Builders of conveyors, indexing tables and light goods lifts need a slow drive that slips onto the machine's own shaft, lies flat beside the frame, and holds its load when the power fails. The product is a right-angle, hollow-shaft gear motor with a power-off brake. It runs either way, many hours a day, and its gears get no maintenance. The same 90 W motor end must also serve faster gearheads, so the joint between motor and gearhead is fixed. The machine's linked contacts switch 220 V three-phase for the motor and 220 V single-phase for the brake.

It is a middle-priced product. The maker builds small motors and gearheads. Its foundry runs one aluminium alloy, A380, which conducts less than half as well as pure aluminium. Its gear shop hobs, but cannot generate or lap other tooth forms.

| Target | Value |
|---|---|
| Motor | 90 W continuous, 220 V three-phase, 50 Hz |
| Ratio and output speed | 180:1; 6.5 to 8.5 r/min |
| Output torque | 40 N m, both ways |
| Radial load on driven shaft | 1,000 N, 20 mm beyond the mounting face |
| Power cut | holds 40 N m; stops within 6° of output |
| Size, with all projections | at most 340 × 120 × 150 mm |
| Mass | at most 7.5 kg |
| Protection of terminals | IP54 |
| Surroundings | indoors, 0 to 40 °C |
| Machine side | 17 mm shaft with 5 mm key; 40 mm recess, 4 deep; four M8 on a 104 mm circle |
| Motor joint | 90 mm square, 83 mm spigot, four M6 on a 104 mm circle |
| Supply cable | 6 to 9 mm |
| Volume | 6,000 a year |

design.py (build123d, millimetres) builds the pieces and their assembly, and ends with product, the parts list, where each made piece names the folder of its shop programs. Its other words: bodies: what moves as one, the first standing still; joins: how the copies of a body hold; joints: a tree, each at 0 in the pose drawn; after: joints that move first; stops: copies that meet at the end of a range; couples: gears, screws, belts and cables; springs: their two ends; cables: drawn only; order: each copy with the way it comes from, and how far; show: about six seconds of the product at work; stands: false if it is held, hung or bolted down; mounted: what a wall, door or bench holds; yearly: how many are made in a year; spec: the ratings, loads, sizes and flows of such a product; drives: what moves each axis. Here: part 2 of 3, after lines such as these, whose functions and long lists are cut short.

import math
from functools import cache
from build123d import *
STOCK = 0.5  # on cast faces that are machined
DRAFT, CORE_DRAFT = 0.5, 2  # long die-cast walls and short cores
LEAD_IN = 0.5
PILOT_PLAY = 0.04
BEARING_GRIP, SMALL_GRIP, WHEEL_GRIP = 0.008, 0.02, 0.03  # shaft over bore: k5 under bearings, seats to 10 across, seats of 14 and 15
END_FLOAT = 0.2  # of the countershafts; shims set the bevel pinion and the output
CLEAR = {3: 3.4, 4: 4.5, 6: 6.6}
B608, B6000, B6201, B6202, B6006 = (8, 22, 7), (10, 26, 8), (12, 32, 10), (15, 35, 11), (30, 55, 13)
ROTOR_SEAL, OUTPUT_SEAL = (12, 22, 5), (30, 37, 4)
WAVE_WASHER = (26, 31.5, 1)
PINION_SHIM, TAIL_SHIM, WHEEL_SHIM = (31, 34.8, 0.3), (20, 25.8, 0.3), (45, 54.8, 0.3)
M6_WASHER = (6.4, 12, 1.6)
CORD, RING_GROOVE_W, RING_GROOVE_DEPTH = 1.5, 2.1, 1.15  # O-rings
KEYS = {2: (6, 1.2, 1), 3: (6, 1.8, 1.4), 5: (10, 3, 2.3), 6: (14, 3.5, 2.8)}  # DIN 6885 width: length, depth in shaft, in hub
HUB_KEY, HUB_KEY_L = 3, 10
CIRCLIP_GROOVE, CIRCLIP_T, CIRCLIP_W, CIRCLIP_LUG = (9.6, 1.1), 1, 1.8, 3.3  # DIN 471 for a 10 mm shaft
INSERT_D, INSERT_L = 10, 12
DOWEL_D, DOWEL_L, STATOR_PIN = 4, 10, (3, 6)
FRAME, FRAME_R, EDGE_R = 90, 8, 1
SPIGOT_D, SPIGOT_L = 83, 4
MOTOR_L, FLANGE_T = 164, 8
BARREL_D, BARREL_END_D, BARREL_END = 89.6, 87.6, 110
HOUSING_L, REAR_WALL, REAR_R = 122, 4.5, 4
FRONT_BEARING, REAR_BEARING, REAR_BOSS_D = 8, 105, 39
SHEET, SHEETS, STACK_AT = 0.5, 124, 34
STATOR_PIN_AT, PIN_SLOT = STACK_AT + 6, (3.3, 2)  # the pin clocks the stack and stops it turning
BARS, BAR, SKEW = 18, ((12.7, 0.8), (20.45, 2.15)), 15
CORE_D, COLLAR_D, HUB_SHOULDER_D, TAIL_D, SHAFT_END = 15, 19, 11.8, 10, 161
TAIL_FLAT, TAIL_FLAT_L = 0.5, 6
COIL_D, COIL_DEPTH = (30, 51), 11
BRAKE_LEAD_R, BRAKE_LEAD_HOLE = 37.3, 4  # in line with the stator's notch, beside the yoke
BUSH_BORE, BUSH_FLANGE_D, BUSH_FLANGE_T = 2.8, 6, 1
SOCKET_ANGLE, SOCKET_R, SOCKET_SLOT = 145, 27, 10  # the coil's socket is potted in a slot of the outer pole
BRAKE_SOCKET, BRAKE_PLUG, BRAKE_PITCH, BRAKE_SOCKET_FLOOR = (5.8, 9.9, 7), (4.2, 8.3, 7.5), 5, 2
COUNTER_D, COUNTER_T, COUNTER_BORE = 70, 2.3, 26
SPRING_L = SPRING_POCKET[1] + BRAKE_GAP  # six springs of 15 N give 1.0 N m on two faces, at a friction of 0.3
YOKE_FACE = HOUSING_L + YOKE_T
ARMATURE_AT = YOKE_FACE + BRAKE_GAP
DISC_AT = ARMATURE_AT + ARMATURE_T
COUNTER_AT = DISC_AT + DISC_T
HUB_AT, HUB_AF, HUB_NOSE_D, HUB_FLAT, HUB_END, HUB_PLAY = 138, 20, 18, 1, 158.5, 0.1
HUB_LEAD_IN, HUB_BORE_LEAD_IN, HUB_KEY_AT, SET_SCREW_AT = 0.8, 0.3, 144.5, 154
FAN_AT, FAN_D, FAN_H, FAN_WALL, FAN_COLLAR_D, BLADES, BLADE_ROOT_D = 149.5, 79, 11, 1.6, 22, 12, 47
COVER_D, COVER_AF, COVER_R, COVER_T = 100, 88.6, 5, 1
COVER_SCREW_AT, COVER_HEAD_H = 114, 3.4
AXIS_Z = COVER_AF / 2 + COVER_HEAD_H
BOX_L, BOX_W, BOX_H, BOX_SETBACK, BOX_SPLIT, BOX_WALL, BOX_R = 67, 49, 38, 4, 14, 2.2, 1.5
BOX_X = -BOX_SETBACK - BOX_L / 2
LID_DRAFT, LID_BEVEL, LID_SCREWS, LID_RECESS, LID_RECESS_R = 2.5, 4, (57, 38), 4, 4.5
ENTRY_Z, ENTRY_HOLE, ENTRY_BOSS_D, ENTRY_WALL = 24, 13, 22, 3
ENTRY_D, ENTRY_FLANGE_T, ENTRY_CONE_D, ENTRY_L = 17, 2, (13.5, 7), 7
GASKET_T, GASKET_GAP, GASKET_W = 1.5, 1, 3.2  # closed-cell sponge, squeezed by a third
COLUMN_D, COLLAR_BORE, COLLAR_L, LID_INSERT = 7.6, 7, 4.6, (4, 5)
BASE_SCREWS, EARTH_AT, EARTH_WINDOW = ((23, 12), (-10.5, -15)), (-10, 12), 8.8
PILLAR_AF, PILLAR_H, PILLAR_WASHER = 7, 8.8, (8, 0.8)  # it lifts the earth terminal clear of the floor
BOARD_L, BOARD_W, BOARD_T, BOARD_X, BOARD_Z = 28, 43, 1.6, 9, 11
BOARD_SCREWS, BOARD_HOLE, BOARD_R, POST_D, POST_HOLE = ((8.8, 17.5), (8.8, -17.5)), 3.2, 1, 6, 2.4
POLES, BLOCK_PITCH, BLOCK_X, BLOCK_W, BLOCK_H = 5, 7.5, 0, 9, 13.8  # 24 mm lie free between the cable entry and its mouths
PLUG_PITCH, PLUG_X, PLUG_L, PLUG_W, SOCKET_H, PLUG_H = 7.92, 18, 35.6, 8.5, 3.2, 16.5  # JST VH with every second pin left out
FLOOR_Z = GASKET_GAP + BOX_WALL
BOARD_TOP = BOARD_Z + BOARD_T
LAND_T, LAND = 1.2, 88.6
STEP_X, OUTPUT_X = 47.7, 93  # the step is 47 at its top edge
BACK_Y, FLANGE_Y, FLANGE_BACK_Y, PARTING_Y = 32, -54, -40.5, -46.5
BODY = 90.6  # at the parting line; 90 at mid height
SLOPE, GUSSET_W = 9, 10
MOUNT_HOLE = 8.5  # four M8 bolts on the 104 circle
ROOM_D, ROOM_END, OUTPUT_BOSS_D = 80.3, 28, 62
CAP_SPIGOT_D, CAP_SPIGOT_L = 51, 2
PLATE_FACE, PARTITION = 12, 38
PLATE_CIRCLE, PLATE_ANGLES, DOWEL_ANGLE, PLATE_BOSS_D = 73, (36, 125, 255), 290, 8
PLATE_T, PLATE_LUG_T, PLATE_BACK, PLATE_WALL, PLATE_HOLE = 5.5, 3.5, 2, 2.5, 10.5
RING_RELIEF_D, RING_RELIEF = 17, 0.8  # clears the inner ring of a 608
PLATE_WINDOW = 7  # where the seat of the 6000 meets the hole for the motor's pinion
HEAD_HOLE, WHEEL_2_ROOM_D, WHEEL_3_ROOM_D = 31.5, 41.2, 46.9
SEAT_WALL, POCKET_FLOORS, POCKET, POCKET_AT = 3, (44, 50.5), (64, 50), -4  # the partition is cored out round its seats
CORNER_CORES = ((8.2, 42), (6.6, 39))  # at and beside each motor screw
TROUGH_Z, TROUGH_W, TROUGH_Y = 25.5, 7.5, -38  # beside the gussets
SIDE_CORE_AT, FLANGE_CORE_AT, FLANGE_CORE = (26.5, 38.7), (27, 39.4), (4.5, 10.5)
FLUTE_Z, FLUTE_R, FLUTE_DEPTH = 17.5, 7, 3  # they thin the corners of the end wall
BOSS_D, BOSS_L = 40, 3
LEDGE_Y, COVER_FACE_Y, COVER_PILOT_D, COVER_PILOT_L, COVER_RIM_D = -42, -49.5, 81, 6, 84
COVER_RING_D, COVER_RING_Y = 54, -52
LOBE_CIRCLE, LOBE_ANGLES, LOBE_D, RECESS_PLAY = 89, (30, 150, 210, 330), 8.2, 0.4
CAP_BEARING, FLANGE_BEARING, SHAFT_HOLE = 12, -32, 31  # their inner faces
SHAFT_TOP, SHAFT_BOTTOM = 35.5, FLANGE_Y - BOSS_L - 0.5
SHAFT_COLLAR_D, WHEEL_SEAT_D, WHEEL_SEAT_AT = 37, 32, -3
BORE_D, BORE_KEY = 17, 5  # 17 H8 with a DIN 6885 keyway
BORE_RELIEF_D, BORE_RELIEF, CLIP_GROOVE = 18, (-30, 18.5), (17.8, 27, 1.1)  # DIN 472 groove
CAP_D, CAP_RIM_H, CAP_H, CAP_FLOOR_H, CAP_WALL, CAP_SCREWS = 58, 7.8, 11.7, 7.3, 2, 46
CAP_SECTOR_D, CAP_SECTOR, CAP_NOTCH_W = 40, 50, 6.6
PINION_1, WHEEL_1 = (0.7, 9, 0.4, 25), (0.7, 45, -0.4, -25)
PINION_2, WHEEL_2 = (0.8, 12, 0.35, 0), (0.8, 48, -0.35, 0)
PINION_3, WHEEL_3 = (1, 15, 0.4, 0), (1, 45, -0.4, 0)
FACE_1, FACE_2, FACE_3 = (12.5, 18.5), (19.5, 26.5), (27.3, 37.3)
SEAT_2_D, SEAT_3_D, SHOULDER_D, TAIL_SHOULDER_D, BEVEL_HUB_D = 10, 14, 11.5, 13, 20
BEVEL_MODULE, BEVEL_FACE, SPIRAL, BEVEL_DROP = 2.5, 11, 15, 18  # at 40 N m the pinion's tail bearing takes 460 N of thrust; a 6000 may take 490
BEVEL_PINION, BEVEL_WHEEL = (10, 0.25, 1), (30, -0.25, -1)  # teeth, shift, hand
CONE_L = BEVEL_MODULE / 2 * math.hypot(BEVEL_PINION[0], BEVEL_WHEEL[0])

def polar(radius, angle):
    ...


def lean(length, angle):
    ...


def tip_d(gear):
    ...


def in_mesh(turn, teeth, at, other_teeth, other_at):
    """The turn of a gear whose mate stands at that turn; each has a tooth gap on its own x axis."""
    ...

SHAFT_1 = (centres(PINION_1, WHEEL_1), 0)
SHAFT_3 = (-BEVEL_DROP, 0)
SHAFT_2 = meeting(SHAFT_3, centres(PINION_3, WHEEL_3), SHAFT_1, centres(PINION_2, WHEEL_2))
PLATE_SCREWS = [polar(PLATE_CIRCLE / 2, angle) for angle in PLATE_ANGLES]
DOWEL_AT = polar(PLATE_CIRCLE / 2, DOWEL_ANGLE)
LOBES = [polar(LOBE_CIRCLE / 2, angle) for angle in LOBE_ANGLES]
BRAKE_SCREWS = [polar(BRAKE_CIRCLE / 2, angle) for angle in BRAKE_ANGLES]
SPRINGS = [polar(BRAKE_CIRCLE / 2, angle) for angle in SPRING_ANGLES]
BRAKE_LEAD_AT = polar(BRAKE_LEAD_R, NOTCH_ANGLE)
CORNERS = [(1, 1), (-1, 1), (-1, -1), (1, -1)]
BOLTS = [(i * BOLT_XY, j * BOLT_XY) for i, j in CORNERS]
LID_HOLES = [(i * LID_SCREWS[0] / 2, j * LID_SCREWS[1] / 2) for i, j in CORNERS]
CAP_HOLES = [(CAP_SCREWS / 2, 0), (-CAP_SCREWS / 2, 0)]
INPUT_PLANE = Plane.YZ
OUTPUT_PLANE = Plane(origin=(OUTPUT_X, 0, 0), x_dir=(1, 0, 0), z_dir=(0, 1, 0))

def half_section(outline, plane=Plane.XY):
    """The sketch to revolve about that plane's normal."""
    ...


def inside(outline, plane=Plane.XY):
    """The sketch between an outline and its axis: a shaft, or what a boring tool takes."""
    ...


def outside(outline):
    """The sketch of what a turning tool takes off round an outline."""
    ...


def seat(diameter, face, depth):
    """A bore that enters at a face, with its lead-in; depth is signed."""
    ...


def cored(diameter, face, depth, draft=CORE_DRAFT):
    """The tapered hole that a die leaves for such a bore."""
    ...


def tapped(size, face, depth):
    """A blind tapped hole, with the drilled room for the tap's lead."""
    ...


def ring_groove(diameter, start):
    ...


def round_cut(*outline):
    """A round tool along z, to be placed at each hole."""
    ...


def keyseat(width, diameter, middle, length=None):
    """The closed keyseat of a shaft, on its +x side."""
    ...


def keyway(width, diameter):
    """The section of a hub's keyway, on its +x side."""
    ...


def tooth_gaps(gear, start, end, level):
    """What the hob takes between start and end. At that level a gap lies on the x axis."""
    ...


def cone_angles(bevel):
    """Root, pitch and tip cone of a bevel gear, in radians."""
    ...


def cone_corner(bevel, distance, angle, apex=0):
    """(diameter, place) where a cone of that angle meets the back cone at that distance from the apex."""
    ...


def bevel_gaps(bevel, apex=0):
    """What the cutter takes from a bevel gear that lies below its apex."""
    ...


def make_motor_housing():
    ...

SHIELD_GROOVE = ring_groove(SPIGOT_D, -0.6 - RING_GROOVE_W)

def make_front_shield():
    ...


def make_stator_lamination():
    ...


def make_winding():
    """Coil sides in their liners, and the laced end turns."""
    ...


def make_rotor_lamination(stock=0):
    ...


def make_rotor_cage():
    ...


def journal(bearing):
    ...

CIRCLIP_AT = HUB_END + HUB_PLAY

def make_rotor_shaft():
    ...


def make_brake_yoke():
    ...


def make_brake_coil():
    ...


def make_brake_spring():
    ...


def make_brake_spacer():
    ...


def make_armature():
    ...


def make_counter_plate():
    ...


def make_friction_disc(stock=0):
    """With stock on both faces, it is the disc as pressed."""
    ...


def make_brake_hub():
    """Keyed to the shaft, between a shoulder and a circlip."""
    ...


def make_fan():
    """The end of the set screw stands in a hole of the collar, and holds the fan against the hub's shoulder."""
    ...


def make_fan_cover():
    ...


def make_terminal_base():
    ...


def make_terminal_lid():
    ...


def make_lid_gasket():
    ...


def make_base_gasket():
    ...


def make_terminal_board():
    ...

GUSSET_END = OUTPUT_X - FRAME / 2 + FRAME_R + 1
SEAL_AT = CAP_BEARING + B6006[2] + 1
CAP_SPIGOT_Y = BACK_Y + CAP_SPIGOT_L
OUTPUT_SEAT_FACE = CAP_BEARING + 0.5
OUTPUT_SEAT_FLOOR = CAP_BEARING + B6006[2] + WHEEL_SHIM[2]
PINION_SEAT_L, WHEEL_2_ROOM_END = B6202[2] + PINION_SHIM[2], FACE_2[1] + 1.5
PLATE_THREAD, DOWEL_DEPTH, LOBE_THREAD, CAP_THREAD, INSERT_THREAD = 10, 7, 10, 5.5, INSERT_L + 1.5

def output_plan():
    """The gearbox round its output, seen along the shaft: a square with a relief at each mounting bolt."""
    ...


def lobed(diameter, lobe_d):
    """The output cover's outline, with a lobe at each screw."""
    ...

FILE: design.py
def input_block():
    """The square portion behind the motor, with the sloping gussets that run down to the flange."""
    low, shelf = -FRAME / 2 - lean(GUSSET_END - LAND_T, SLOPE), FLANGE_BACK_Y - 2 * EDGE_R
    with BuildPart() as block:
        with BuildSketch(Plane.XY):
            Polygon((LAND_T, -FRAME / 2), (GUSSET_END, low), (GUSSET_END, shelf), (STEP_X - lean(shelf - PARTING_Y, DRAFT), shelf),
                    (STEP_X - lean(FRAME / 2 - PARTING_Y, DRAFT), FRAME / 2), (LAND_T, FRAME / 2), align=None)
        extrude(amount=FRAME, both=True)
        for side in (1, -1):
            split(bisect_by=Plane((0, PARTING_Y, side * BODY / 2), (1, 0, 0), (0, lean(1, DRAFT), side)), keep=Keep.BOTTOM)
        fillet(block.edges().filter_by(lambda edge: abs(edge.tangent_at().X) > 0.9 and edge.length > 2 * FRAME_R), FRAME_R)
        fillet(block.edges().filter_by(lambda edge: abs(edge.center().X - STEP_X) < 1 and edge.center().Y > FLANGE_BACK_Y), EDGE_R)
    return block.part


def output_block():
    plan = output_plan()
    with BuildPart() as block:
        with BuildSketch(OUTPUT_PLANE.offset(PARTING_Y)):
            add(plan)
        extrude(amount=BACK_Y - PARTING_Y)
        draft(block.faces().filter_by(lambda face: abs(face.normal_at().Y) < 0.5), OUTPUT_PLANE.offset(PARTING_Y), DRAFT)
        fillet(block.edges().group_by(Axis.Y)[-1], EDGE_R)
    return block.part


def mounting_flange():
    """Its back runs on into the gussets, so only the far corners are round there."""
    shelf = FLANGE_BACK_Y - 3 * EDGE_R
    half = BODY / 2 - lean(shelf - PARTING_Y, DRAFT)
    with BuildPart() as flange:
        with BuildSketch(OUTPUT_PLANE.offset(shelf)) as back:
            Polygon((-half - 3, -half), (half, -half), (half, half), (-half - 3, half), align=None)
            fillet(back.vertices().group_by(Axis.X)[-1], FRAME_R + half - BODY / 2)
        extrude(amount=FLANGE_BACK_Y - shelf, taper=DRAFT)
        fillet(flange.edges().group_by(Axis.Y)[-1], EDGE_R)
        with BuildSketch(OUTPUT_PLANE.offset(PARTING_Y)) as square:
            RectangleRounded(BODY, BODY, FRAME_R)
        extrude(amount=shelf - PARTING_Y, taper=DRAFT)
        extrude(square.sketch, FLANGE_Y - STOCK - PARTING_Y, taper=2 * DRAFT)
    return flange.part


def foot_blend():
    """The blend from the reliefs to the flange's back; it runs out at the flange's edge."""
    with BuildPart() as blend:
        add(output_block())
        with BuildSketch(OUTPUT_PLANE.offset(FLANGE_BACK_Y)):
            Rectangle(2 * FRAME, 2 * FRAME)
        extrude(amount=FLANGE_Y - FLANGE_BACK_Y)
        fillet(blend.edges().filter_by(lambda edge: abs(edge.center().Y - FLANGE_BACK_Y) < 0.01 and edge.length < 1.5 * FRAME), EDGE_R)
        extrude(mounting_flange().faces().sort_by(Axis.Y)[-1], 1.5 * EDGE_R, taper=30, mode=Mode.INTERSECT)
    return blend.part


@cache
def gear_skin():
    """The outside of the gear housing as cast."""
    with BuildPart() as skin:
        add(input_block())
        add(output_block())
        fillet(skin.edges().filter_by(lambda edge: abs(edge.center().Y - BACK_Y) < 0.01 and abs(edge.center().X - STEP_X) < 1 and edge.is_interior), EDGE_R)
        add(mounting_flange())
        add(foot_blend())
        with BuildSketch(INPUT_PLANE.offset(-STOCK)):
            RectangleRounded(LAND, LAND, FRAME_R - (FRAME - LAND) / 2)
        extrude(amount=LAND_T + STOCK)
        # recess between the gussets
        with BuildSketch(OUTPUT_PLANE.offset(0.1 - FRAME / 2)), Locations((-BODY / 2 - 0.1, 0)):
            Rectangle(FRAME, BODY - 2 * GUSSET_W, align=(Align.MAX, Align.CENTER))
        extrude(amount=FLANGE_Y + FRAME / 2 - 1, taper=-2 * DRAFT, mode=Mode.SUBTRACT)
        with BuildSketch(OUTPUT_PLANE.offset(-FRAME / 2)), Locations([(STEP_X / 2 + 1.5 - OUTPUT_X, side * TROUGH_Z) for side in (1, -1)]):
            RectangleRounded(STEP_X - 4.5, TROUGH_W, 2)
        extrude(amount=TROUGH_Y + FRAME / 2, taper=CORE_DRAFT, mode=Mode.SUBTRACT)
        with BuildSketch(OUTPUT_PLANE.offset(FLANGE_BACK_Y + 2)), Locations([(BODY / 2 - FLUTE_DEPTH + FLUTE_R, side * FLUTE_Z) for side in (1, -1)]):
            Circle(FLUTE_R)
        extrude(amount=BACK_Y - FLANGE_BACK_Y, taper=-DRAFT - 0.1, mode=Mode.SUBTRACT)
        revolve(inside([(CAP_SPIGOT_D, BACK_Y), (CAP_SPIGOT_D - 0.2, CAP_SPIGOT_Y, 0.3)], OUTPUT_PLANE), Axis(OUTPUT_PLANE.origin, OUTPUT_PLANE.z_dir))
    return skin.part


@cache
def output_core():
    """The room for the bevel wheel, as the moving die forms it; along z."""
    face, floor = OUTPUT_SEAT_FACE - STOCK, OUTPUT_SEAT_FLOOR - STOCK
    bearing, seal = cored(B6006[1], OUTPUT_SEAT_FACE, floor - face), cored(OUTPUT_SEAL[1], SEAL_AT, OUTPUT_SEAL[2])
    with BuildPart() as core:
        revolve(inside([(ROOM_D, LEDGE_Y - STOCK), (ROOM_D - 2 * lean(ROOM_END - LEDGE_Y, DRAFT + 0.1), ROOM_END, 1), (OUTPUT_BOSS_D + 1.5, ROOM_END, 1.5),
                        (OUTPUT_BOSS_D, face), *bearing, (WHEEL_SHIM[0], floor), (WHEEL_SHIM[0] - 0.2, SEAL_AT), (seal[0][0], SEAL_AT), seal[1],
                        (SHAFT_HOLE + 0.3, seal[1][1]), (SHAFT_HOLE, CAP_SPIGOT_Y)]), Axis.Z)
        with BuildSketch(Plane.XY.offset(FLANGE_Y - STOCK)):
            add(lobed(COVER_RIM_D + 2 * RECESS_PLAY - STOCK, LOBE_D + 2 * RECESS_PLAY - STOCK))
        extrude(amount=LEDGE_Y - FLANGE_Y, taper=2 * DRAFT)
    return core.part


@cache
def input_core():
    """The room for the spur gears, as the slide forms it; along z."""
    mouth, (floor, deep) = SPIGOT_D - 1.4 * STOCK, POCKET_FLOORS
    floor_d = mouth - 2 * lean(floor, DRAFT + 0.1)
    with BuildPart() as core:
        revolve(inside([(mouth, -STOCK), (floor_d, floor, 0.5)]), Axis.Z)
        # deeper where the output's room lies behind it
        with BuildSketch(Plane.XY.offset(floor)):
            with Locations((POCKET_AT, 0)):
                RectangleRounded(*POCKET, 6)
            Circle(floor_d / 2 - 0.6, mode=Mode.INTERSECT)
        extrude(amount=deep - floor, taper=CORE_DRAFT)
        # bosses round the bearing seats; the pinion's runs on into the wall
        with BuildSketch(Plane.XY.offset(PARTITION - STOCK)):
            with Locations(SHAFT_1, SHAFT_2):
                Circle(B608[1] / 2 + SEAT_WALL)
            with Locations(SHAFT_3):
                Circle(B6202[1] / 2 + SEAT_WALL)
                Rectangle(SPIGOT_D / 2, 2 * SEAT_WALL, align=(Align.MAX, Align.CENTER))
        extrude(amount=deep - PARTITION + 1, taper=-CORE_DRAFT, mode=Mode.SUBTRACT)
        with BuildSketch(Plane.XY.offset(PLATE_FACE - STOCK)):
            for angle in (*PLATE_ANGLES, DOWEL_ANGLE):
                with PolarLocations(PLATE_CIRCLE / 2 + PLATE_BOSS_D / 2, 1, angle):
                    SlotCenterToCenter(PLATE_BOSS_D, PLATE_BOSS_D)
        extrude(amount=deep - PLATE_FACE + 1, taper=-1.5 * DRAFT, mode=Mode.SUBTRACT)
        pocket = cored(B608[1], PARTITION, B608[2])
        with Locations(SHAFT_1, SHAFT_2):
            add(round_cut(*pocket, (RING_RELIEF_D, pocket[1][1]), (RING_RELIEF_D - 0.4, deep)))
        pocket = cored(B6202[1], PARTITION, B6202[2])
        with Locations(SHAFT_3):
            add(round_cut(*pocket, (HEAD_HOLE + 0.5, pocket[1][1]), (HEAD_HOLE, OUTPUT_X - OUTPUT_BOSS_D / 2)))
    return core.part


def corner_pins():
    """The slide's pins, which core out the corners behind the motor."""
    middle, side = (round_cut((diameter, -STOCK), (diameter - 2 * lean(depth, 1.5 * DRAFT), depth)) for diameter, depth in CORNER_CORES)
    sides = [(i * x, j * y) for i, j in CORNERS for x, y in (SIDE_CORE_AT, SIDE_CORE_AT[::-1]) if i * x > TROUGH_Y]
    return [INPUT_PLANE * (Pos(*at) * pin) for pin, places in ((middle, BOLTS), (side, sides)) for at in places]


def flange_pins():
    """The moving die's pins, at and beside the mounting holes, and as leads for the cover's screws."""
    through = round_cut(*cored(MOUNT_HOLE, FLANGE_Y, FLANGE_BACK_Y - FLANGE_Y + STOCK))
    blind = round_cut(*cored(FLANGE_CORE[0] + 2 * STOCK, FLANGE_Y, FLANGE_CORE[1]))
    sides = [(i * FLANGE_CORE_AT[0], j * FLANGE_CORE_AT[1]) for i, j in CORNERS]
    lead = round_cut((2.8, LEDGE_Y - 1), (2.4, LEDGE_Y + 7))
    return [OUTPUT_PLANE * (Pos(*at) * pin) for pin, places in ((through, BOLTS), (blind, sides), (lead, LOBES)) for at in places]


@cache
def gear_casting():
    with BuildPart() as casting:
        add(gear_skin())
        add(OUTPUT_PLANE * output_core(), mode=Mode.SUBTRACT)
        add(INPUT_PLANE * input_core(), mode=Mode.SUBTRACT)
        add(corner_pins() + flange_pins(), mode=Mode.SUBTRACT)
    return casting.part


def make_gear_housing():
    with BuildPart() as housing:
        add(gear_casting())
        split(bisect_by=INPUT_PLANE, keep=Keep.TOP)
        split(bisect_by=OUTPUT_PLANE.offset(FLANGE_Y), keep=Keep.TOP)
        # flange side
        with BuildSketch(OUTPUT_PLANE.offset(FLANGE_Y)):
            add(lobed(COVER_RIM_D + 2 * RECESS_PLAY, LOBE_D + 2 * RECESS_PLAY))
        extrude(amount=LEDGE_Y - FLANGE_Y, mode=Mode.SUBTRACT)
        with Locations(OUTPUT_PLANE):
            add(round_cut(*seat(COVER_PILOT_D, LEDGE_Y, COVER_PILOT_L + 0.5)), mode=Mode.SUBTRACT)
            add(round_cut((OUTPUT_BOSS_D + 1, OUTPUT_SEAT_FACE - 1), (OUTPUT_BOSS_D + 1, OUTPUT_SEAT_FACE),
                          *seat(B6006[1], OUTPUT_SEAT_FACE, OUTPUT_SEAT_FLOOR - OUTPUT_SEAT_FACE)), mode=Mode.SUBTRACT)
            add(round_cut(*seat(OUTPUT_SEAL[1], SEAL_AT, OUTPUT_SEAL[2])), mode=Mode.SUBTRACT)
            with Locations(BOLTS):
                add(round_cut((MOUNT_HOLE, FLANGE_Y), (MOUNT_HOLE, FLANGE_BACK_Y)), mode=Mode.SUBTRACT)
            with Locations(LOBES):
                add(round_cut(*tapped(4, LEDGE_Y, LOBE_THREAD)), mode=Mode.SUBTRACT)
            with Locations(CAP_HOLES):
                add(round_cut(*tapped(3, CAP_SPIGOT_Y, -CAP_THREAD)), mode=Mode.SUBTRACT)
        # motor side
        with Locations(INPUT_PLANE):
            add(round_cut(*seat(SPIGOT_D, 0, PLATE_FACE)), mode=Mode.SUBTRACT)
            with Locations(SHAFT_3):
                add(round_cut((WHEEL_3_ROOM_D, PLATE_FACE), (WHEEL_3_ROOM_D, PARTITION), *seat(B6202[1], PARTITION, PINION_SEAT_L)), mode=Mode.SUBTRACT)
            with Locations(SHAFT_2):
                add(round_cut((WHEEL_2_ROOM_D, PLATE_FACE), (WHEEL_2_ROOM_D, WHEEL_2_ROOM_END)), mode=Mode.SUBTRACT)
            with Locations(SHAFT_1, SHAFT_2):
                add(round_cut(*seat(B608[1], PARTITION - STOCK, B608[2] + STOCK + END_FLOAT)), mode=Mode.SUBTRACT)
            with Locations(BOLTS):
                add(round_cut(*tapped(INSERT_D, 0, INSERT_THREAD)), mode=Mode.SUBTRACT)
            with Locations(PLATE_SCREWS):
                add(round_cut(*tapped(4, PLATE_FACE, PLATE_THREAD)), mode=Mode.SUBTRACT)
            with Locations(DOWEL_AT):
                add(round_cut((DOWEL_D, PLATE_FACE), (DOWEL_D, PLATE_FACE + DOWEL_DEPTH), (DOWEL_D - 0.2, PLATE_FACE + DOWEL_DEPTH),
                              (DOWEL_D - 0.2, PLATE_FACE + DOWEL_DEPTH + 1)), mode=Mode.SUBTRACT)
    return housing.part


TAIL_BEARING = PLATE_FACE - B608[2]  # all seats are H7: the outer rings slide in by hand
PLATE_RIM = [(SPIGOT_D - 2, PLATE_FACE), (SPIGOT_D - PILOT_PLAY, PLATE_FACE, LEAD_IN), (SPIGOT_D - PILOT_PLAY, PLATE_FACE - PLATE_T)]


@cache
def plate_casting():
    """The bearing plate as it leaves the die: a disc with three closed bearing cups."""
    face, web, floor = PLATE_FACE + STOCK, PLATE_FACE - PLATE_T, TAIL_BEARING - RING_RELIEF
    with BuildPart() as casting:
        revolve(inside([(SPIGOT_D + 0.8, web), (SPIGOT_D + 1.1, face)]), Axis.Z)
        for places, bearing in (([SHAFT_1, SHAFT_2, (0, 0)], B608), ([SHAFT_3], B6000)):
            with Locations(places):
                add(round_cut((bearing[1] + 2 * PLATE_WALL, PLATE_BACK, 1), (bearing[1] + 2 * PLATE_WALL + 0.6, web)))
        for places, bearing, relief_d in (([SHAFT_1, SHAFT_2], B608, RING_RELIEF_D), ([SHAFT_3], B6000, TAIL_SHIM[0])):
            pocket = cored(bearing[1], PLATE_FACE, TAIL_BEARING - PLATE_FACE)
            with Locations(places):
                add(round_cut(*pocket, (relief_d, pocket[1][1]), (relief_d - 0.2, floor)), mode=Mode.SUBTRACT)
        add(round_cut((PLATE_HOLE, PLATE_BACK), (PLATE_HOLE + 0.7, face)), mode=Mode.SUBTRACT)
        with BuildSketch(Plane.XY.offset(floor)):
            Rectangle(BEVEL_DROP, PLATE_WINDOW, align=(Align.MAX, Align.CENTER))
        extrude(amount=face - floor, taper=-CORE_DRAFT, mode=Mode.SUBTRACT)
        # recesses at the screws, whose heads must clear the motor's spigot, and at the dowel
        with BuildSketch(Plane.XY.offset(PLATE_FACE - PLATE_LUG_T)):
            for angle in (*PLATE_ANGLES, DOWEL_ANGLE):
                with PolarLocations(PLATE_CIRCLE / 2 + PLATE_BOSS_D / 2, 1, angle):
                    SlotCenterToCenter(PLATE_BOSS_D, PLATE_BOSS_D + 1)
        extrude(amount=PLATE_LUG_T - PLATE_T, taper=-2 * CORE_DRAFT, mode=Mode.SUBTRACT)
    return casting.part


def make_bearing_plate():
    with BuildPart() as plate:
        add(plate_casting())
        split(bisect_by=Plane.XY.offset(PLATE_FACE), keep=Keep.BOTTOM)
        revolve(outside(PLATE_RIM), Axis.Z, mode=Mode.SUBTRACT)
        with Locations(SHAFT_1, SHAFT_2):
            add(round_cut(*seat(B608[1], PLATE_FACE, TAIL_BEARING - PLATE_FACE)), mode=Mode.SUBTRACT)
        with Locations(SHAFT_3):
            add(round_cut(*seat(B6000[1], PLATE_FACE, TAIL_BEARING - TAIL_SHIM[2] - PLATE_FACE)), mode=Mode.SUBTRACT)
        with Locations(PLATE_SCREWS):
            Hole(CLEAR[4] / 2)
        with Locations(DOWEL_AT):
            Hole(DOWEL_D / 2)
    return plate.part


COVER_SEAT_FLOOR = FLANGE_BEARING - B6006[2] - WHEEL_SHIM[2]
COVER_SEAL_AT = FLANGE_BEARING - B6006[2] - 1
COVER_SPIGOT = [(COVER_PILOT_D - 8, LEDGE_Y + COVER_PILOT_L), (COVER_PILOT_D - PILOT_PLAY, LEDGE_Y + COVER_PILOT_L, LEAD_IN), (COVER_PILOT_D - PILOT_PLAY, LEDGE_Y)]
COVER_GROOVE = ring_groove(COVER_PILOT_D, LEDGE_Y + 2)
COVER_BEARING = seat(B6006[1], FLANGE_BEARING, COVER_SEAT_FLOOR - FLANGE_BEARING)
COVER_SEAL = seat(OUTPUT_SEAL[1], COVER_SEAL_AT, -OUTPUT_SEAL[2])
COVER_BOSS = [(SHAFT_HOLE - 2, FLANGE_Y - BOSS_L), (BOSS_D - PILOT_PLAY / 2, FLANGE_Y - BOSS_L, 0.3), (BOSS_D - PILOT_PLAY / 2, COVER_RING_Y)]  # 40 h8 pilot


@cache
def cover_casting():
    """The output cover as it leaves the die."""
    nose, hub, rim = FLANGE_Y - BOSS_L - STOCK, FLANGE_BEARING + STOCK, LEDGE_Y + COVER_PILOT_L + STOCK
    bearing, seal = cored(B6006[1], FLANGE_BEARING, COVER_SEAT_FLOOR - FLANGE_BEARING), cored(OUTPUT_SEAL[1], COVER_SEAL_AT, -OUTPUT_SEAL[2])
    with BuildPart() as casting:
        with BuildSketch(Plane.XY.offset(LEDGE_Y + STOCK)):
            add(lobed(COVER_RIM_D, LOBE_D))
        extrude(amount=COVER_FACE_Y - LEDGE_Y - STOCK, taper=3 * DRAFT)
        revolve(inside([(BOSS_D + 0.8, nose), (BOSS_D + 1.1, COVER_RING_Y), (COVER_RING_D - 0.6, COVER_RING_Y), (COVER_RING_D, COVER_FACE_Y),
                        (COVER_RING_D, LEDGE_Y), (COVER_PILOT_D + 1.1, LEDGE_Y), (COVER_PILOT_D + 0.8, rim), (OUTPUT_BOSS_D, rim), (OUTPUT_BOSS_D - 0.4, hub)]), Axis.Z)
        revolve(half_section([(OUTPUT_BOSS_D, rim), (OUTPUT_BOSS_D + 1, COVER_FACE_Y + 3.5, 1), (COVER_PILOT_D - 8, COVER_FACE_Y + 3.5, 1), (COVER_PILOT_D - 7, rim)]), Axis.Z, mode=Mode.SUBTRACT)
        revolve(inside([*bearing, (WHEEL_SHIM[0], bearing[1][1]), (WHEEL_SHIM[0] - 0.2, COVER_SEAL_AT), (seal[0][0], COVER_SEAL_AT), seal[1],
                        (SHAFT_HOLE + 0.5, seal[1][1]), (SHAFT_HOLE, nose)]), Axis.Z, mode=Mode.SUBTRACT)
    return casting.part


def make_output_cover():
    with BuildPart() as cover:
        add(cover_casting())
        split(bisect_by=Plane.XY.offset(FLANGE_BEARING), keep=Keep.BOTTOM)
        revolve(outside([(COVER_SPIGOT[0][0], COVER_SPIGOT[0][1] + 1), *COVER_SPIGOT]), Axis.Z, mode=Mode.SUBTRACT)
        revolve(outside(COVER_GROOVE), Axis.Z, mode=Mode.SUBTRACT)
        revolve(outside([(COVER_BOSS[0][0], COVER_BOSS[0][1] - 1), *COVER_BOSS]), Axis.Z, mode=Mode.SUBTRACT)
        revolve(inside(COVER_BEARING), Axis.Z, mode=Mode.SUBTRACT)
        revolve(inside(COVER_SEAL), Axis.Z, mode=Mode.SUBTRACT)
        with Locations((0, 0, LEDGE_Y)), Locations(LOBES):
            Hole(CLEAR[4] / 2)
    return cover.part


NEAR_END, FAR_END = TAIL_BEARING + 0.3, PARTITION + B608[2] - 0.3
TEETH_2, TEETH_3 = (FACE_1[1] + 0.5, PARTITION), (FACE_2[1], PARTITION - 0.5)
COUNTERSHAFT_1 = [
    (journal(B608), NEAR_END, LEAD_IN), (journal(B608), PLATE_FACE), (B608[0] + SMALL_GRIP, PLATE_FACE + 0.3), (B608[0] + SMALL_GRIP, TEETH_2[0]),
    (tip_d(PINION_2), TEETH_2[0], 0.3), (tip_d(PINION_2), PARTITION, 0.3), (journal(B608), PARTITION), (journal(B608), FAR_END, LEAD_IN)]
COUNTERSHAFT_2 = [
    (journal(B608), NEAR_END, LEAD_IN), (journal(B608), PLATE_FACE), (SEAT_2_D - 0.3, PLATE_FACE), (SEAT_2_D - 0.3, FACE_2[0] - 1),
    (SEAT_2_D + SMALL_GRIP, FACE_2[0] - 0.5), (SEAT_2_D + SMALL_GRIP, TEETH_3[0]), (tip_d(PINION_3), TEETH_3[0], LEAD_IN), (tip_d(PINION_3), TEETH_3[1], LEAD_IN),
    (SHOULDER_D, TEETH_3[1]), (SHOULDER_D, PARTITION), (journal(B608), PARTITION), (journal(B608), FAR_END, LEAD_IN)]


def make_countershaft_1():
    with BuildPart() as shaft:
        revolve(inside(COUNTERSHAFT_1), Axis.Z)
        add(tooth_gaps(PINION_2, *TEETH_2, 0), mode=Mode.SUBTRACT)
        add(keyseat(2, B608[0], sum(FACE_1) / 2), mode=Mode.SUBTRACT)
    return shaft.part


def make_countershaft_2():
    with BuildPart() as shaft:
        revolve(inside(COUNTERSHAFT_2), Axis.Z)
        add(tooth_gaps(PINION_3, *TEETH_3, 0), mode=Mode.SUBTRACT)
        add(keyseat(3, SEAT_2_D, sum(FACE_2) / 2), mode=Mode.SUBTRACT)
    return shaft.part


def rim(gear, face):
    return [(tip_d(gear), face[0], 0.3), (tip_d(gear), face[1], 0.3)]


def bore(diameter, start, end):
    """A through bore with a lead-in at each end."""
    return [*seat(diameter, start, end - start)[:2], *seat(diameter, end, start - end)[1::-1]]


WHEEL_1_OUTLINE = [(SHOULDER_D, PLATE_FACE), (SHOULDER_D, FACE_1[0]), *rim(WHEEL_1, FACE_1), (SHOULDER_D, FACE_1[1]), (SHOULDER_D, TEETH_2[0])]
WHEEL_2_OUTLINE = rim(WHEEL_2, FACE_2)
WHEEL_3_OUTLINE = [*rim(WHEEL_3, FACE_3), (BEVEL_HUB_D, FACE_3[1]), (BEVEL_HUB_D, PARTITION)]


def keyed_wheel(outline, gear, face, diameter, key):
    start, end = outline[0][1], outline[-1][1]
    with BuildPart() as wheel:
        revolve(inside(outline), Axis.Z)
        revolve(inside(bore(diameter, start, end)), Axis.Z, mode=Mode.SUBTRACT)
        extrude(keyway(key, diameter), end, mode=Mode.SUBTRACT)
        add(tooth_gaps(gear, start, end, sum(face) / 2), mode=Mode.SUBTRACT)
    return wheel.part


def make_first_wheel():
    return keyed_wheel(WHEEL_1_OUTLINE, WHEEL_1, FACE_1, B608[0], 2)


def make_second_wheel():
    return keyed_wheel(WHEEL_2_OUTLINE, WHEEL_2, FACE_2, SEAT_2_D, 3)


def make_third_wheel():
    return keyed_wheel(WHEEL_3_OUTLINE, WHEEL_3, FACE_3, SEAT_3_D, 5)


def bevel_rim(bevel, apex=0):
    """The toothed part of a bevel blank, from under the heel to under the toe."""
    root, _, tip = cone_angles(bevel)
    under, toe = root - 0.4 * BEVEL_MODULE / CONE_L, CONE_L - BEVEL_FACE
    return [cone_corner(bevel, distance, angle, apex) for distance, angle in ((CONE_L, under), (CONE_L, tip), (toe, tip), (toe, under))]


HEAD_AT, TAIL_SHOULDER = PARTITION + B6202[2], TAIL_BEARING + B6000[2]
PINION_HEAD = bevel_rim(BEVEL_PINION, OUTPUT_X)
PINION_SHAFT = [
    (journal(B6000), NEAR_END, LEAD_IN), (journal(B6000), TAIL_SHOULDER), (TAIL_SHOULDER_D, TAIL_SHOULDER), (TAIL_SHOULDER_D, FACE_2[1] - 1),
    (SEAT_3_D + WHEEL_GRIP, FACE_2[1]), (SEAT_3_D + WHEEL_GRIP, PARTITION), (journal(B6202), PARTITION + 0.8), (journal(B6202), HEAD_AT),
    (PINION_HEAD[0][0], HEAD_AT), *PINION_HEAD]


def make_bevel_pinion():
    with BuildPart() as pinion:
        revolve(inside(PINION_SHAFT), Axis.Z)
        add(bevel_gaps(BEVEL_PINION, OUTPUT_X), mode=Mode.SUBTRACT)
        add(keyseat(5, SEAT_3_D, sum(FACE_3) / 2), mode=Mode.SUBTRACT)
    return pinion.part


# The bevel wheel lies below its apex, teeth up.
WHEEL_RIM = bevel_rim(BEVEL_WHEEL)
WHEEL_BACK, WHEEL_FRONT = -BEVEL_DROP - CAP_BEARING, -BEVEL_DROP - WHEEL_SEAT_AT
BEVEL_WHEEL_OUTLINE = [(SHAFT_COLLAR_D, WHEEL_BACK), (SHAFT_COLLAR_D, WHEEL_BACK + 0.8), (WHEEL_RIM[0][0], WHEEL_BACK + 0.8, 1), *WHEEL_RIM,
                       (WHEEL_RIM[-1][0] - 6, WHEEL_FRONT)]


def make_bevel_wheel():
    with BuildPart() as wheel:
        revolve(inside(BEVEL_WHEEL_OUTLINE), Axis.Z)
        revolve(inside(bore(WHEEL_SEAT_D, WHEEL_BACK, WHEEL_FRONT)), Axis.Z, mode=Mode.SUBTRACT)
        extrude(keyway(6, WHEEL_SEAT_D), WHEEL_BACK, mode=Mode.SUBTRACT)
        add(bevel_gaps(BEVEL_WHEEL), mode=Mode.SUBTRACT)
    return wheel.part


HOLLOW_SHAFT = [
    (journal(B6006), SHAFT_BOTTOM, 0.7), (journal(B6006), FLANGE_BEARING), (SHAFT_COLLAR_D, FLANGE_BEARING, 0.3), (SHAFT_COLLAR_D, WHEEL_SEAT_AT, 0.3),
    (WHEEL_SEAT_D + 0.05, WHEEL_SEAT_AT), (WHEEL_SEAT_D + 0.05, CAP_BEARING - 0.3, 0.3), (journal(B6006), CAP_BEARING - 0.3), (journal(B6006), SHAFT_TOP, 0.7)]
SHAFT_RELIEF = [(BORE_D, BORE_RELIEF[0]), (BORE_RELIEF_D, BORE_RELIEF[0] + 1.5), (BORE_RELIEF_D, BORE_RELIEF[1] - 1.5), (BORE_D, BORE_RELIEF[1])]
WHEEL_KEY_AT = (WHEEL_SEAT_AT + CAP_BEARING) / 2 - 0.1


def make_hollow_shaft():
    groove_d, groove_at, groove_w = CLIP_GROOVE
    with BuildPart() as shaft:
        revolve(inside(HOLLOW_SHAFT), Axis.Z)
        revolve(inside(bore(BORE_D, SHAFT_BOTTOM, SHAFT_TOP)), Axis.Z, mode=Mode.SUBTRACT)
        revolve(inside(SHAFT_RELIEF), Axis.Z, mode=Mode.SUBTRACT)
        revolve(inside([(groove_d, groove_at), (groove_d, groove_at + groove_w)]), Axis.Z, mode=Mode.SUBTRACT)
        extrude(keyway(BORE_KEY, BORE_D), FRAME, both=True, mode=Mode.SUBTRACT)
        add(Rot(Z=180) * keyseat(6, WHEEL_SEAT_D, WHEEL_KEY_AT), mode=Mode.SUBTRACT)
    return shaft.part


def cap_dome(diameter, rim_h, height):
    with BuildPart() as dome:
        with BuildSketch(Plane.XZ):
            with BuildLine():
                top = (diameter / 2 - lean(rim_h, 2 * DRAFT), rim_h)
                Polyline((0, height), (0, 0), (diameter / 2, 0), top)
                TangentArc((0, height), top, tangent=(1, 0))
            make_face()
        revolve(axis=Axis.Z)
    return dome.part

def cap_recesses(grow):
    """Four sectors and two screw notches, all open to the rim."""
    with BuildSketch() as sketch:
        with PolarLocations(0, 4, 45):
            Polygon((-grow / math.sin(math.radians(CAP_SECTOR / 2)), 0), polar(CAP_D, -CAP_SECTOR / 2 - 2 * grow), polar(CAP_D, CAP_SECTOR / 2 + 2 * grow), align=None)
        Circle(CAP_SECTOR_D / 2 - grow, mode=Mode.SUBTRACT)
        with PolarLocations(CAP_SCREWS / 2 + CAP_NOTCH_W, 2):
            SlotCenterToCenter(2 * CAP_NOTCH_W, CAP_NOTCH_W + 2 * grow)
    return sketch.sketch


def make_shaft_cap():
    ledge, room_d = CAP_FLOOR_H - CAP_WALL, CAP_SECTOR_D - 2 * CAP_WALL
    with BuildPart() as cap:
        add(cap_dome(CAP_D, CAP_RIM_H, CAP_H))
        with BuildSketch(Plane.XY.offset(CAP_FLOOR_H)):
            add(cap_recesses(0))
        extrude(amount=CAP_H - CAP_FLOOR_H, mode=Mode.SUBTRACT)
        revolve(inside([(CAP_D - 2 * CAP_WALL - 0.4, 0), (CAP_D - 2 * CAP_WALL - 0.8, ledge)]), Axis.Z, mode=Mode.SUBTRACT)
        add(cap_dome(room_d, CAP_H - CAP_WALL - 1.5, CAP_H - CAP_WALL), mode=Mode.SUBTRACT)
        # screw bosses stand on the spigot, and ribs centre the skirt on it
        with BuildSketch(Plane.XY.offset(ledge)), PolarLocations(CAP_SCREWS / 2 + 0.8, 2):
            SlotCenterToCenter(1.6, CAP_NOTCH_W)
        extrude(amount=CAP_SPIGOT_L - ledge, taper=CORE_DRAFT)
        with BuildSketch(Plane.XY.offset(ledge)), PolarLocations(CAP_SPIGOT_D / 2 + 0.2, 4, 45):
            Rectangle(2.2, 1.4, align=(Align.MIN, Align.CENTER))
        extrude(amount=-ledge, taper=2 * DRAFT)
        with Locations(CAP_HOLES):
            add(round_cut((CLEAR[3] + 0.2, 0), (CLEAR[3], CAP_FLOOR_H)), mode=Mode.SUBTRACT)
    return cap.part


# ---------------------------------------------------------------- bought parts
def ring(bore_d, outer_d, width, edge=0):
    with BuildPart() as part:
        revolve(half_section([(*corner, edge) if edge else corner for corner in ((bore_d, 0), (outer_d, 0), (outer_d, width), (bore_d, width))]), Axis.Z)
    return part.part


def make_bearing(size):
    """Inner ring, and outer ring with its balls and shields."""
    bore_d, outer_d, width = size
    race = bore_d + 0.32 * (outer_d - bore_d)
    track, ball = (bore_d + outer_d) / 4, 0.15 * (outer_d - bore_d)
    with BuildPart() as inner:
        add(ring(bore_d, race, width, 0.4))
        with Locations((0, 0, width / 2)):
            Torus(track, ball + 0.02, mode=Mode.SUBTRACT)
    with BuildPart() as outer:
        add(ring(race + 0.1, outer_d, width, 0.4))
        with Locations((0, 0, width / 2)):
            Torus(track, ball)
    return inner.part, outer.part


def make_lip_seal(size):
    """The open side, which faces the grease, is at z = 0."""
    shaft, outer, width = size
    wall = (outer - shaft) / 4
    with BuildPart() as seal:
        revolve(half_section([(outer, 0), (outer, width, 0.4), (shaft + wall / 2, width), (shaft + wall / 2, width / 2), (shaft - 0.3, 1), (shaft + wall / 2, 0.3),
                              (shaft + 1.5 * wall, 0.3), (shaft + 1.5 * wall, width - 1.2), (outer - wall, width - 1.2), (outer - wall, 0)]), Axis.Z)
    return seal.part


def make_o_ring(bore_d):
    with BuildPart() as o_ring:
        Torus((bore_d + CORD) / 2, CORD / 2)
    return o_ring.part


def make_key(width, length=None):
    """It lies in a keyseat along z, its underside at x = 0."""
    with BuildPart() as key:
        with BuildSketch(Plane((0, 0, 0), (0, 0, 1), (1, 0, 0))):
            SlotOverall(length or KEYS[width][0], width)
        extrude(amount=width)
    return key.part


def make_circlip():
    """As it sits in its groove, with the gap toward +x."""
    radius = CIRCLIP_GROOVE[0] / 2
    with BuildPart() as clip:
        with BuildSketch():
            with Locations((-CIRCLIP_W / 5, 0)):
                Circle(radius + 0.8 * CIRCLIP_W)
            with PolarLocations(radius + CIRCLIP_LUG / 2 - 0.1, 2, -20, 80):
                Circle(CIRCLIP_LUG / 2)
                Circle(0.75, mode=Mode.SUBTRACT)
            Circle(radius, mode=Mode.SUBTRACT)
            Rectangle(TAIL_D, CIRCLIP_W, align=(Align.MIN, Align.CENTER), mode=Mode.SUBTRACT)
        extrude(amount=CIRCLIP_T)
    return clip.part


def shank(size, length):
    return [(size, -length, 0.12 * size), (size, 0)]


def make_socket_screw(size, length, head_d, socket):
    with BuildPart() as screw:
        revolve(inside([*shank(size, length), (head_d, 0), (head_d, size, size / 10)]), Axis.Z)
        with BuildSketch(Plane.XY.offset(size)):
            RegularPolygon(socket / 2, 6, major_radius=False)
        extrude(amount=-0.55 * size, mode=Mode.SUBTRACT)
    return screw.part


def make_pan_screw(size, length, head_d, head_h, washer_d=0, washer_t=0):
    """A cross-recessed pan head; a captive washer is drawn with it."""
    with BuildPart() as recess:
        with BuildSketch(Plane.XY.offset(head_h)):
            Rectangle(1.2 * size, size / 4)
            Rectangle(size / 4, 1.2 * size)
        extrude(amount=-0.6 * head_h, taper=4)
        revolve(inside([(1.1 * size, head_h), (0.3 * size, 0.4 * head_h)]), Axis.Z, mode=Mode.INTERSECT)
    with BuildPart() as screw:
        revolve(inside([*shank(size, length), (head_d, 0), (head_d, head_h)]), Axis.Z)
        fillet(screw.edges().group_by(Axis.Z)[-1], 0.7 * (head_h - washer_t))
        if washer_d:
            Cylinder(washer_d / 2, washer_t, align=(Align.CENTER, Align.CENTER, Align.MIN))
        add(recess.part, mode=Mode.SUBTRACT)
    return screw.part


def make_set_screw():
    with BuildPart() as screw:
        revolve(inside(shank(4, 6)), Axis.Z)
        with BuildSketch():
            RegularPolygon(1, 6, major_radius=False)
        extrude(amount=-2, mode=Mode.SUBTRACT)
    return screw.part


def make_earth_pillar():
    """A hexagon pillar with an M4 stud below and an M4 thread above; its toothed washer is drawn with it."""
    washer_d, washer_t = PILLAR_WASHER
    with BuildPart() as pillar:
        revolve(inside([*shank(4, 6 - washer_t), (washer_d, 0), (washer_d, washer_t)]), Axis.Z)
        with BuildSketch(Plane.XY.offset(washer_t)):
            RegularPolygon(PILLAR_AF / 2, 6, major_radius=False)
        extrude(amount=PILLAR_H - washer_t)
        with Locations((0, 0, PILLAR_H)):
            Hole(2, 6.5)
    return pillar.part


def make_lid_insert():
    diameter, length = LID_INSERT
    with BuildPart() as insert:
        revolve(half_section([(3, 0), (diameter, 0), (diameter, -length), (3, -length)]), Axis.Z)
    return insert.part


def make_dowel(diameter, length):
    with BuildPart() as dowel:
        revolve(inside([(diameter, 0, diameter / 10), (diameter, length, diameter / 10)]), Axis.Z)
    return dowel.part


def make_cable_entry():
    """A closed membrane cone, cut open for the cable on site; four fingers grip the sheath. The wall of the box lies below z = 0."""
    root, tip = ENTRY_CONE_D
    wall, bead = -ENTRY_WALL - 0.1, -ENTRY_WALL - 1.6
    with BuildPart() as entry:
        revolve(half_section([(ENTRY_HOLE - 2, 0), (ENTRY_HOLE - 2, -1.6), (tip, bead), (tip - 1.4, bead)]), Axis.Z)
        with PolarLocations(0, 2, 0, 180):
            Box(ENTRY_HOLE, 0.8, 4 * ENTRY_WALL, mode=Mode.SUBTRACT)
        revolve(half_section([(0, ENTRY_L), (tip, ENTRY_L), (root, ENTRY_FLANGE_T), (ENTRY_D, ENTRY_FLANGE_T, 0.3), (ENTRY_D, 0), (ENTRY_HOLE, 0), (ENTRY_HOLE, wall),
                              (ENTRY_HOLE + 1.6, wall), (ENTRY_HOLE - 0.6, bead), (ENTRY_HOLE - 3, bead), (ENTRY_HOLE - 3, ENTRY_FLANGE_T),
                              (tip - 1.6, ENTRY_L - 1), (0, ENTRY_L - 1)]), Axis.Z)
    return entry.part


def make_terminal_block():
    with BuildPart() as block:
        Box(BLOCK_W, POLES * BLOCK_PITCH, BLOCK_H, align=(Align.CENTER, Align.CENTER, Align.MIN))
        chamfer(block.edges().filter_by(Axis.Y).group_by(Axis.Z)[-1], 1.5)
        with Locations((0, 0, BLOCK_H)), GridLocations(0, BLOCK_PITCH, 1, POLES):
            Hole(2, 2.5)
            Box(3.6, 0.7, 6.4, mode=Mode.SUBTRACT)
        with Locations((-BLOCK_W / 2, 0, 4.5)), GridLocations(0, BLOCK_PITCH, 1, POLES):
            Box(1.4 * BLOCK_W, 3.4, 4, mode=Mode.SUBTRACT)
    return block.part


def make_lead_socket():
    """Five square pins, and a wall on one side that keys the plug."""
    with BuildPart() as socket:
        Box(PLUG_W, PLUG_L, SOCKET_H, align=(Align.CENTER, Align.CENTER, Align.MIN))
        with Locations((-PLUG_W / 2, 0)):
            Box(1.2, (POLES - 1) * PLUG_PITCH, 3 * SOCKET_H, align=(Align.MIN, Align.CENTER, Align.MIN))
        with GridLocations(0, PLUG_PITCH, 1, POLES):
            Box(1.14, 1.14, 11, align=(Align.CENTER, Align.CENTER, Align.MIN))
    return socket.part


def make_lead_plug():
    with BuildPart() as plug:
        with Locations((0.65, 0, SOCKET_H)):
            Box(PLUG_W - 1.3, PLUG_L, PLUG_H - SOCKET_H, align=(Align.CENTER, Align.CENTER, Align.MIN))
        with GridLocations(0, PLUG_PITCH, 1, POLES):
            Box(1.14, 1.14, 12, align=(Align.CENTER, Align.CENTER, Align.MIN), mode=Mode.SUBTRACT)
        with Locations((0, 0, PLUG_H)), GridLocations(0, PLUG_PITCH, 1, POLES):
            Box(2.6, 2.6, 2, mode=Mode.SUBTRACT)
    return plug.part


def make_brake_socket():
    """A shroud round two pins; a slot in one wall keys the plug."""
    upright = (Align.CENTER, Align.CENTER, Align.MIN)
    with BuildPart() as socket:
        Box(*BRAKE_SOCKET, align=upright)
        with Locations((0, 0, BRAKE_SOCKET_FLOOR)):
            Box(*BRAKE_PLUG, align=upright, mode=Mode.SUBTRACT)
            Box(BRAKE_SOCKET[0], 1.6, BRAKE_SOCKET[2], align=(Align.MAX, Align.CENTER, Align.MIN), mode=Mode.SUBTRACT)
            with GridLocations(0, BRAKE_PITCH, 1, 2):
                Box(0.64, 0.64, 4, align=upright)
    return socket.part


def make_brake_plug():
    upright = (Align.CENTER, Align.CENTER, Align.MIN)
    with BuildPart() as plug:
        Box(*BRAKE_PLUG, align=upright)
        Box(BRAKE_SOCKET[0] / 2, 1.4, BRAKE_PLUG[2], align=(Align.MAX, Align.CENTER, Align.MIN))
        with GridLocations(0, BRAKE_PITCH, 1, 2):
            Box(0.64, 0.64, 4.5, align=upright, mode=Mode.SUBTRACT)
        with Locations((0, 0, BRAKE_PLUG[2])), GridLocations(0, BRAKE_PITCH, 1, 2):
            Box(1.8, 1.8, 2, mode=Mode.SUBTRACT)
    return plug.part


def make_lead_bush():
    """The rear wall of the motor lies below z = 0."""
    with BuildPart() as bush:
        revolve(half_section([(BUSH_BORE, -REAR_WALL), (BRAKE_LEAD_HOLE, -REAR_WALL, 0.3), (BRAKE_LEAD_HOLE, 0), (BUSH_FLANGE_D, 0),
                              (BUSH_FLANGE_D, BUSH_FLANGE_T, 0.3), (BUSH_BORE, BUSH_FLANGE_T)]), Axis.Z)
    return bush.part


# ---------------------------------------------------------------- where things stand
MOTOR = Plane((0, 0, AXIS_Z), (0, -1, 0), (-1, 0, 0)).location
GEARBOX = Location((0, 0, AXIS_Z))
INPUT = GEARBOX * INPUT_PLANE.location
OUTPUT = GEARBOX * OUTPUT_PLANE.location
BOX = Location((BOX_X, 0, AXIS_Z + FRAME / 2))
SOCKET_Z = YOKE_FACE - COIL_DEPTH + BRAKE_SOCKET[0] / 2
SOCKET = MOTOR * Rot(Z=SOCKET_ANGLE) * Pos(SOCKET_R, 0, SOCKET_Z) * Rot(Y=90)
FLIP = Rot(X=180)

# Each shaft is turned so that its teeth are in mesh; the output's keyway is at the top.
TURN_3 = 0
TURN_2 = in_mesh(TURN_3, WHEEL_3[1], SHAFT_3, PINION_3[1], SHAFT_2)
TURN_1 = in_mesh(TURN_2, WHEEL_2[1], SHAFT_2, PINION_2[1], SHAFT_1)
TURN_0 = in_mesh(TURN_1, WHEEL_1[1], SHAFT_1, PINION_1[1], (0, 0))
ROTOR = MOTOR * Rot(Z=180 - TURN_0)
COUNTER_1 = INPUT * Pos(*SHAFT_1) * Rot(Z=TURN_1)
COUNTER_2 = INPUT * Pos(*SHAFT_2) * Rot(Z=TURN_2)
PINION = INPUT * Pos(*SHAFT_3) * Rot(Z=TURN_3)
SHAFT = OUTPUT * Rot(Z=-90)
WHEEL = SHAFT * Pos(Z=-BEVEL_DROP) * Rot(Y=180)

if __name__ == "__main__":
    stator_lamination, rotor_lamination = make_stator_lamination(), make_rotor_lamination()
    brake_spring, brake_spacer = make_brake_spring(), make_brake_spacer()
    inner_608, outer_608 = make_bearing(B608)
    inner_6000, outer_6000 = make_bearing(B6000)
    inner_6201, outer_6201 = make_bearing(B6201)
    inner_6202, outer_6202 = make_bearing(B6202)
    inner_6006, outer_6006 = make_bearing(B6006)
    output_seal, wheel_shim = make_lip_seal(OUTPUT_SEAL), ring(*WHEEL_SHIM)
    motor_screw, motor_washer, thread_insert = make_socket_screw(6, 20, 10, 5), ring(*M6_WASHER), ring(6, INSERT_D, INSERT_L)
    plate_screw, output_screw = make_socket_screw(4, 12, 7, 3), make_socket_screw(4, 16, 7, 3)
    brake_screw, base_screw = make_pan_screw(4, 30, 8, 3.1), make_pan_screw(4, 9.2, 8, COVER_HEAD_H, 9, 0.8)
    cover_screw = make_pan_screw(4, 7.2, 8, COVER_HEAD_H, 9, 0.8)
    lid_screw, cap_screw, board_screw = make_pan_screw(3, 25, 5.6, 2.4), make_pan_screw(3, 10, 5.6, 2.4), make_pan_screw(3, 8, 5.7, 2.5)
    lid_insert = make_lid_insert()
    bearings_608 = [shaft * Pos(Z=z) for shaft in (COUNTER_1, COUNTER_2) for z in (TAIL_BEARING, PARTITION)]
    bearings_6202 = [ROTOR * Pos(Z=FRONT_BEARING), PINION * Pos(Z=PARTITION)]
    bearings_6006 = [SHAFT * Pos(Z=CAP_BEARING), SHAFT * Pos(Z=FLANGE_BEARING - B6006[2])]

    assembly = Compound(children=[
        GEARBOX * make_gear_housing(),  # Gear housing-1
        MOTOR * make_motor_housing(),  # Motor housing-1
        MOTOR * make_front_shield(),  # Front shield-1
        MOTOR * Pos(0, FRAME / 2, STATOR_PIN_AT) * Rot(X=90) * make_dowel(*STATOR_PIN),  # Stator pin-1
        *[MOTOR * Pos(Z=STACK_AT + k * SHEET) * stator_lamination for k in range(SHEETS)],  # Stator lamination
        MOTOR * Pos(Z=STACK_AT) * make_winding(),  # Stator winding-1
        ROTOR * make_rotor_shaft(),  # Rotor shaft-1
        *[ROTOR * Pos(Z=STACK_AT + k * SHEET) * Rot(Z=SKEW * (k + 0.5) / SHEETS) * rotor_lamination for k in range(SHEETS)],  # Rotor lamination
        ROTOR * Pos(Z=STACK_AT) * make_rotor_cage(),  # Rotor cage-1
        *[place * inner_6202 for place in bearings_6202],  # Bearing 6202 inner
        *[place * outer_6202 for place in bearings_6202],  # Bearing 6202 outer
        ROTOR * Pos(Z=REAR_BEARING) * inner_6201,  # Bearing 6201 inner-1
        ROTOR * Pos(Z=REAR_BEARING) * outer_6201,  # Bearing 6201 outer-1
        MOTOR * Pos(Z=REAR_BEARING + B6201[2]) * ring(*WAVE_WASHER),  # Wave washer-1
        MOTOR * make_lip_seal(ROTOR_SEAL),  # Rotor seal-1
        MOTOR * Pos(Z=SHIELD_GROOVE[0][1] + RING_GROOVE_W / 2) * make_o_ring(80.5),  # Spigot O-ring-1
        MOTOR * Pos(Z=HOUSING_L) * make_brake_yoke(),  # Brake yoke-1
        MOTOR * Pos(Z=YOKE_FACE - COIL_DEPTH) * make_brake_coil(),  # Brake coil-1
        SOCKET * make_brake_socket(),  # Brake socket-1
        SOCKET * Pos(Z=BRAKE_SOCKET_FLOOR) * make_brake_plug(),  # Brake plug-1
        MOTOR * Pos(*BRAKE_LEAD_AT, HOUSING_L) * make_lead_bush(),  # Lead bush-1
        *[MOTOR * Pos(x, y, ARMATURE_AT - SPRING_L) * brake_spring for x, y in SPRINGS],  # Brake spring
        *[MOTOR * Pos(x, y, YOKE_FACE) * brake_spacer for x, y in BRAKE_SCREWS],  # Brake spacer
        MOTOR * Pos(Z=ARMATURE_AT) * make_armature(),  # Armature-1
        ROTOR * Pos(Z=DISC_AT) * make_friction_disc(),  # Friction disc-1
        MOTOR * Pos(Z=COUNTER_AT) * make_counter_plate(),  # Counter plate-1
        *[MOTOR * Pos(x, y, COUNTER_AT + COUNTER_T) * brake_screw for x, y in BRAKE_SCREWS],  # Brake screw
        ROTOR * Pos(Z=HUB_AT) * make_brake_hub(),  # Brake hub-1
        ROTOR * Rot(Z=90) * Pos(TAIL_D / 2 - KEYS[HUB_KEY][1], 0, HUB_KEY_AT) * make_key(HUB_KEY, HUB_KEY_L),  # Hub key-1
        ROTOR * Pos(Z=CIRCLIP_AT) * make_circlip(),  # Circlip-1
        ROTOR * Pos(TAIL_D / 2 - TAIL_FLAT + 6, 0, SET_SCREW_AT) * Rot(Y=90) * make_set_screw(),  # Set screw-1
        ROTOR * Pos(Z=FAN_AT) * make_fan(),  # Fan-1
        MOTOR * Pos(Z=BARREL_END) * make_fan_cover(),  # Fan cover-1
        *[MOTOR * Rot(Z=90 * k) * Pos(COVER_AF / 2, 0, COVER_SCREW_AT) * Rot(Y=90) * cover_screw for k in range(4)],  # Cover screw
        BOX * Pos(Z=(GASKET_GAP - GASKET_T) / 2) * make_base_gasket(),  # Base gasket-1
        BOX * make_terminal_base(),  # Terminal base-1
        *[BOX * Pos(x, y, FLOOR_Z) * base_screw for x, y in BASE_SCREWS],  # Base screw
        BOX * Pos(*EARTH_AT) * make_earth_pillar(),  # Earth pillar-1
        BOX * Pos(*EARTH_AT, PILLAR_H) * make_pan_screw(4, 5.2, 8, COVER_HEAD_H, 9, 0.8),  # Earth screw-1
        *[BOX * Pos(x, y, BOX_SPLIT - GASKET_GAP) * lid_insert for x, y in LID_HOLES],  # Lid insert
        BOX * Pos(Z=BOARD_Z) * make_terminal_board(),  # Terminal board-1
        BOX * Pos(BLOCK_X, 0, BOARD_TOP) * make_terminal_block(),  # Terminal block-1
        BOX * Pos(PLUG_X, 0, BOARD_TOP) * make_lead_socket(),  # Lead socket-1
        BOX * Pos(PLUG_X, 0, BOARD_TOP) * make_lead_plug(),  # Lead plug-1
        *[BOX * Pos(x, y, BOARD_TOP) * board_screw for x, y in BOARD_SCREWS],  # Board screw
        BOX * Pos(Z=BOX_SPLIT - (GASKET_GAP + GASKET_T) / 2) * make_lid_gasket(),  # Lid gasket-1
        BOX * Pos(Z=BOX_SPLIT) * make_terminal_lid(),  # Terminal lid-1
        BOX * Pos(-BOX_L / 2, 0, ENTRY_Z) * Rot(Y=-90) * make_cable_entry(),  # Cable entry-1
        *[BOX * Pos(x, y, BOX_H - LID_BEVEL) * lid_screw for x, y in LID_HOLES],  # Lid screw
        *[INPUT * Pos(x, y, 0.3) * thread_insert for x, y in BOLTS],  # Thread insert
        *[MOTOR * Pos(x, y, FLANGE_T) * motor_washer for x, y in BOLTS],  # Motor washer
        *[MOTOR * Pos(x, y, FLANGE_T + M6_WASHER[2]) * motor_screw for x, y in BOLTS],  # Motor screw
        INPUT * make_bearing_plate(),  # Bearing plate-1
        INPUT * Pos(*DOWEL_AT, PLATE_FACE + DOWEL_DEPTH - DOWEL_L) * make_dowel(DOWEL_D, DOWEL_L),  # Dowel-1
        *[INPUT * Pos(x, y, PLATE_FACE - PLATE_LUG_T) * FLIP * plate_screw for x, y in PLATE_SCREWS],  # Plate screw
        *[place * inner_608 for place in bearings_608],  # Bearing 608 inner
        *[place * outer_608 for place in bearings_608],  # Bearing 608 outer
        COUNTER_1 * make_countershaft_1(),  # First countershaft-1
        COUNTER_1 * make_first_wheel(),  # First wheel-1
        COUNTER_1 * Pos(B608[0] / 2 - KEYS[2][1], 0, sum(FACE_1) / 2) * make_key(2),  # First key-1
        COUNTER_2 * make_countershaft_2(),  # Second countershaft-1
        COUNTER_2 * make_second_wheel(),  # Second wheel-1
        COUNTER_2 * Pos(SEAT_2_D / 2 - KEYS[3][1], 0, sum(FACE_2) / 2) * make_key(3),  # Second key-1
        PINION * make_bevel_pinion(),  # Bevel pinion-1
        PINION * make_third_wheel(),  # Third wheel-1
        PINION * Pos(SEAT_3_D / 2 - KEYS[5][1], 0, sum(FACE_3) / 2) * make_key(5),  # Third key-1
        PINION * Pos(Z=TAIL_BEARING) * inner_6000,  # Bearing 6000 inner-1
        PINION * Pos(Z=TAIL_BEARING) * outer_6000,  # Bearing 6000 outer-1
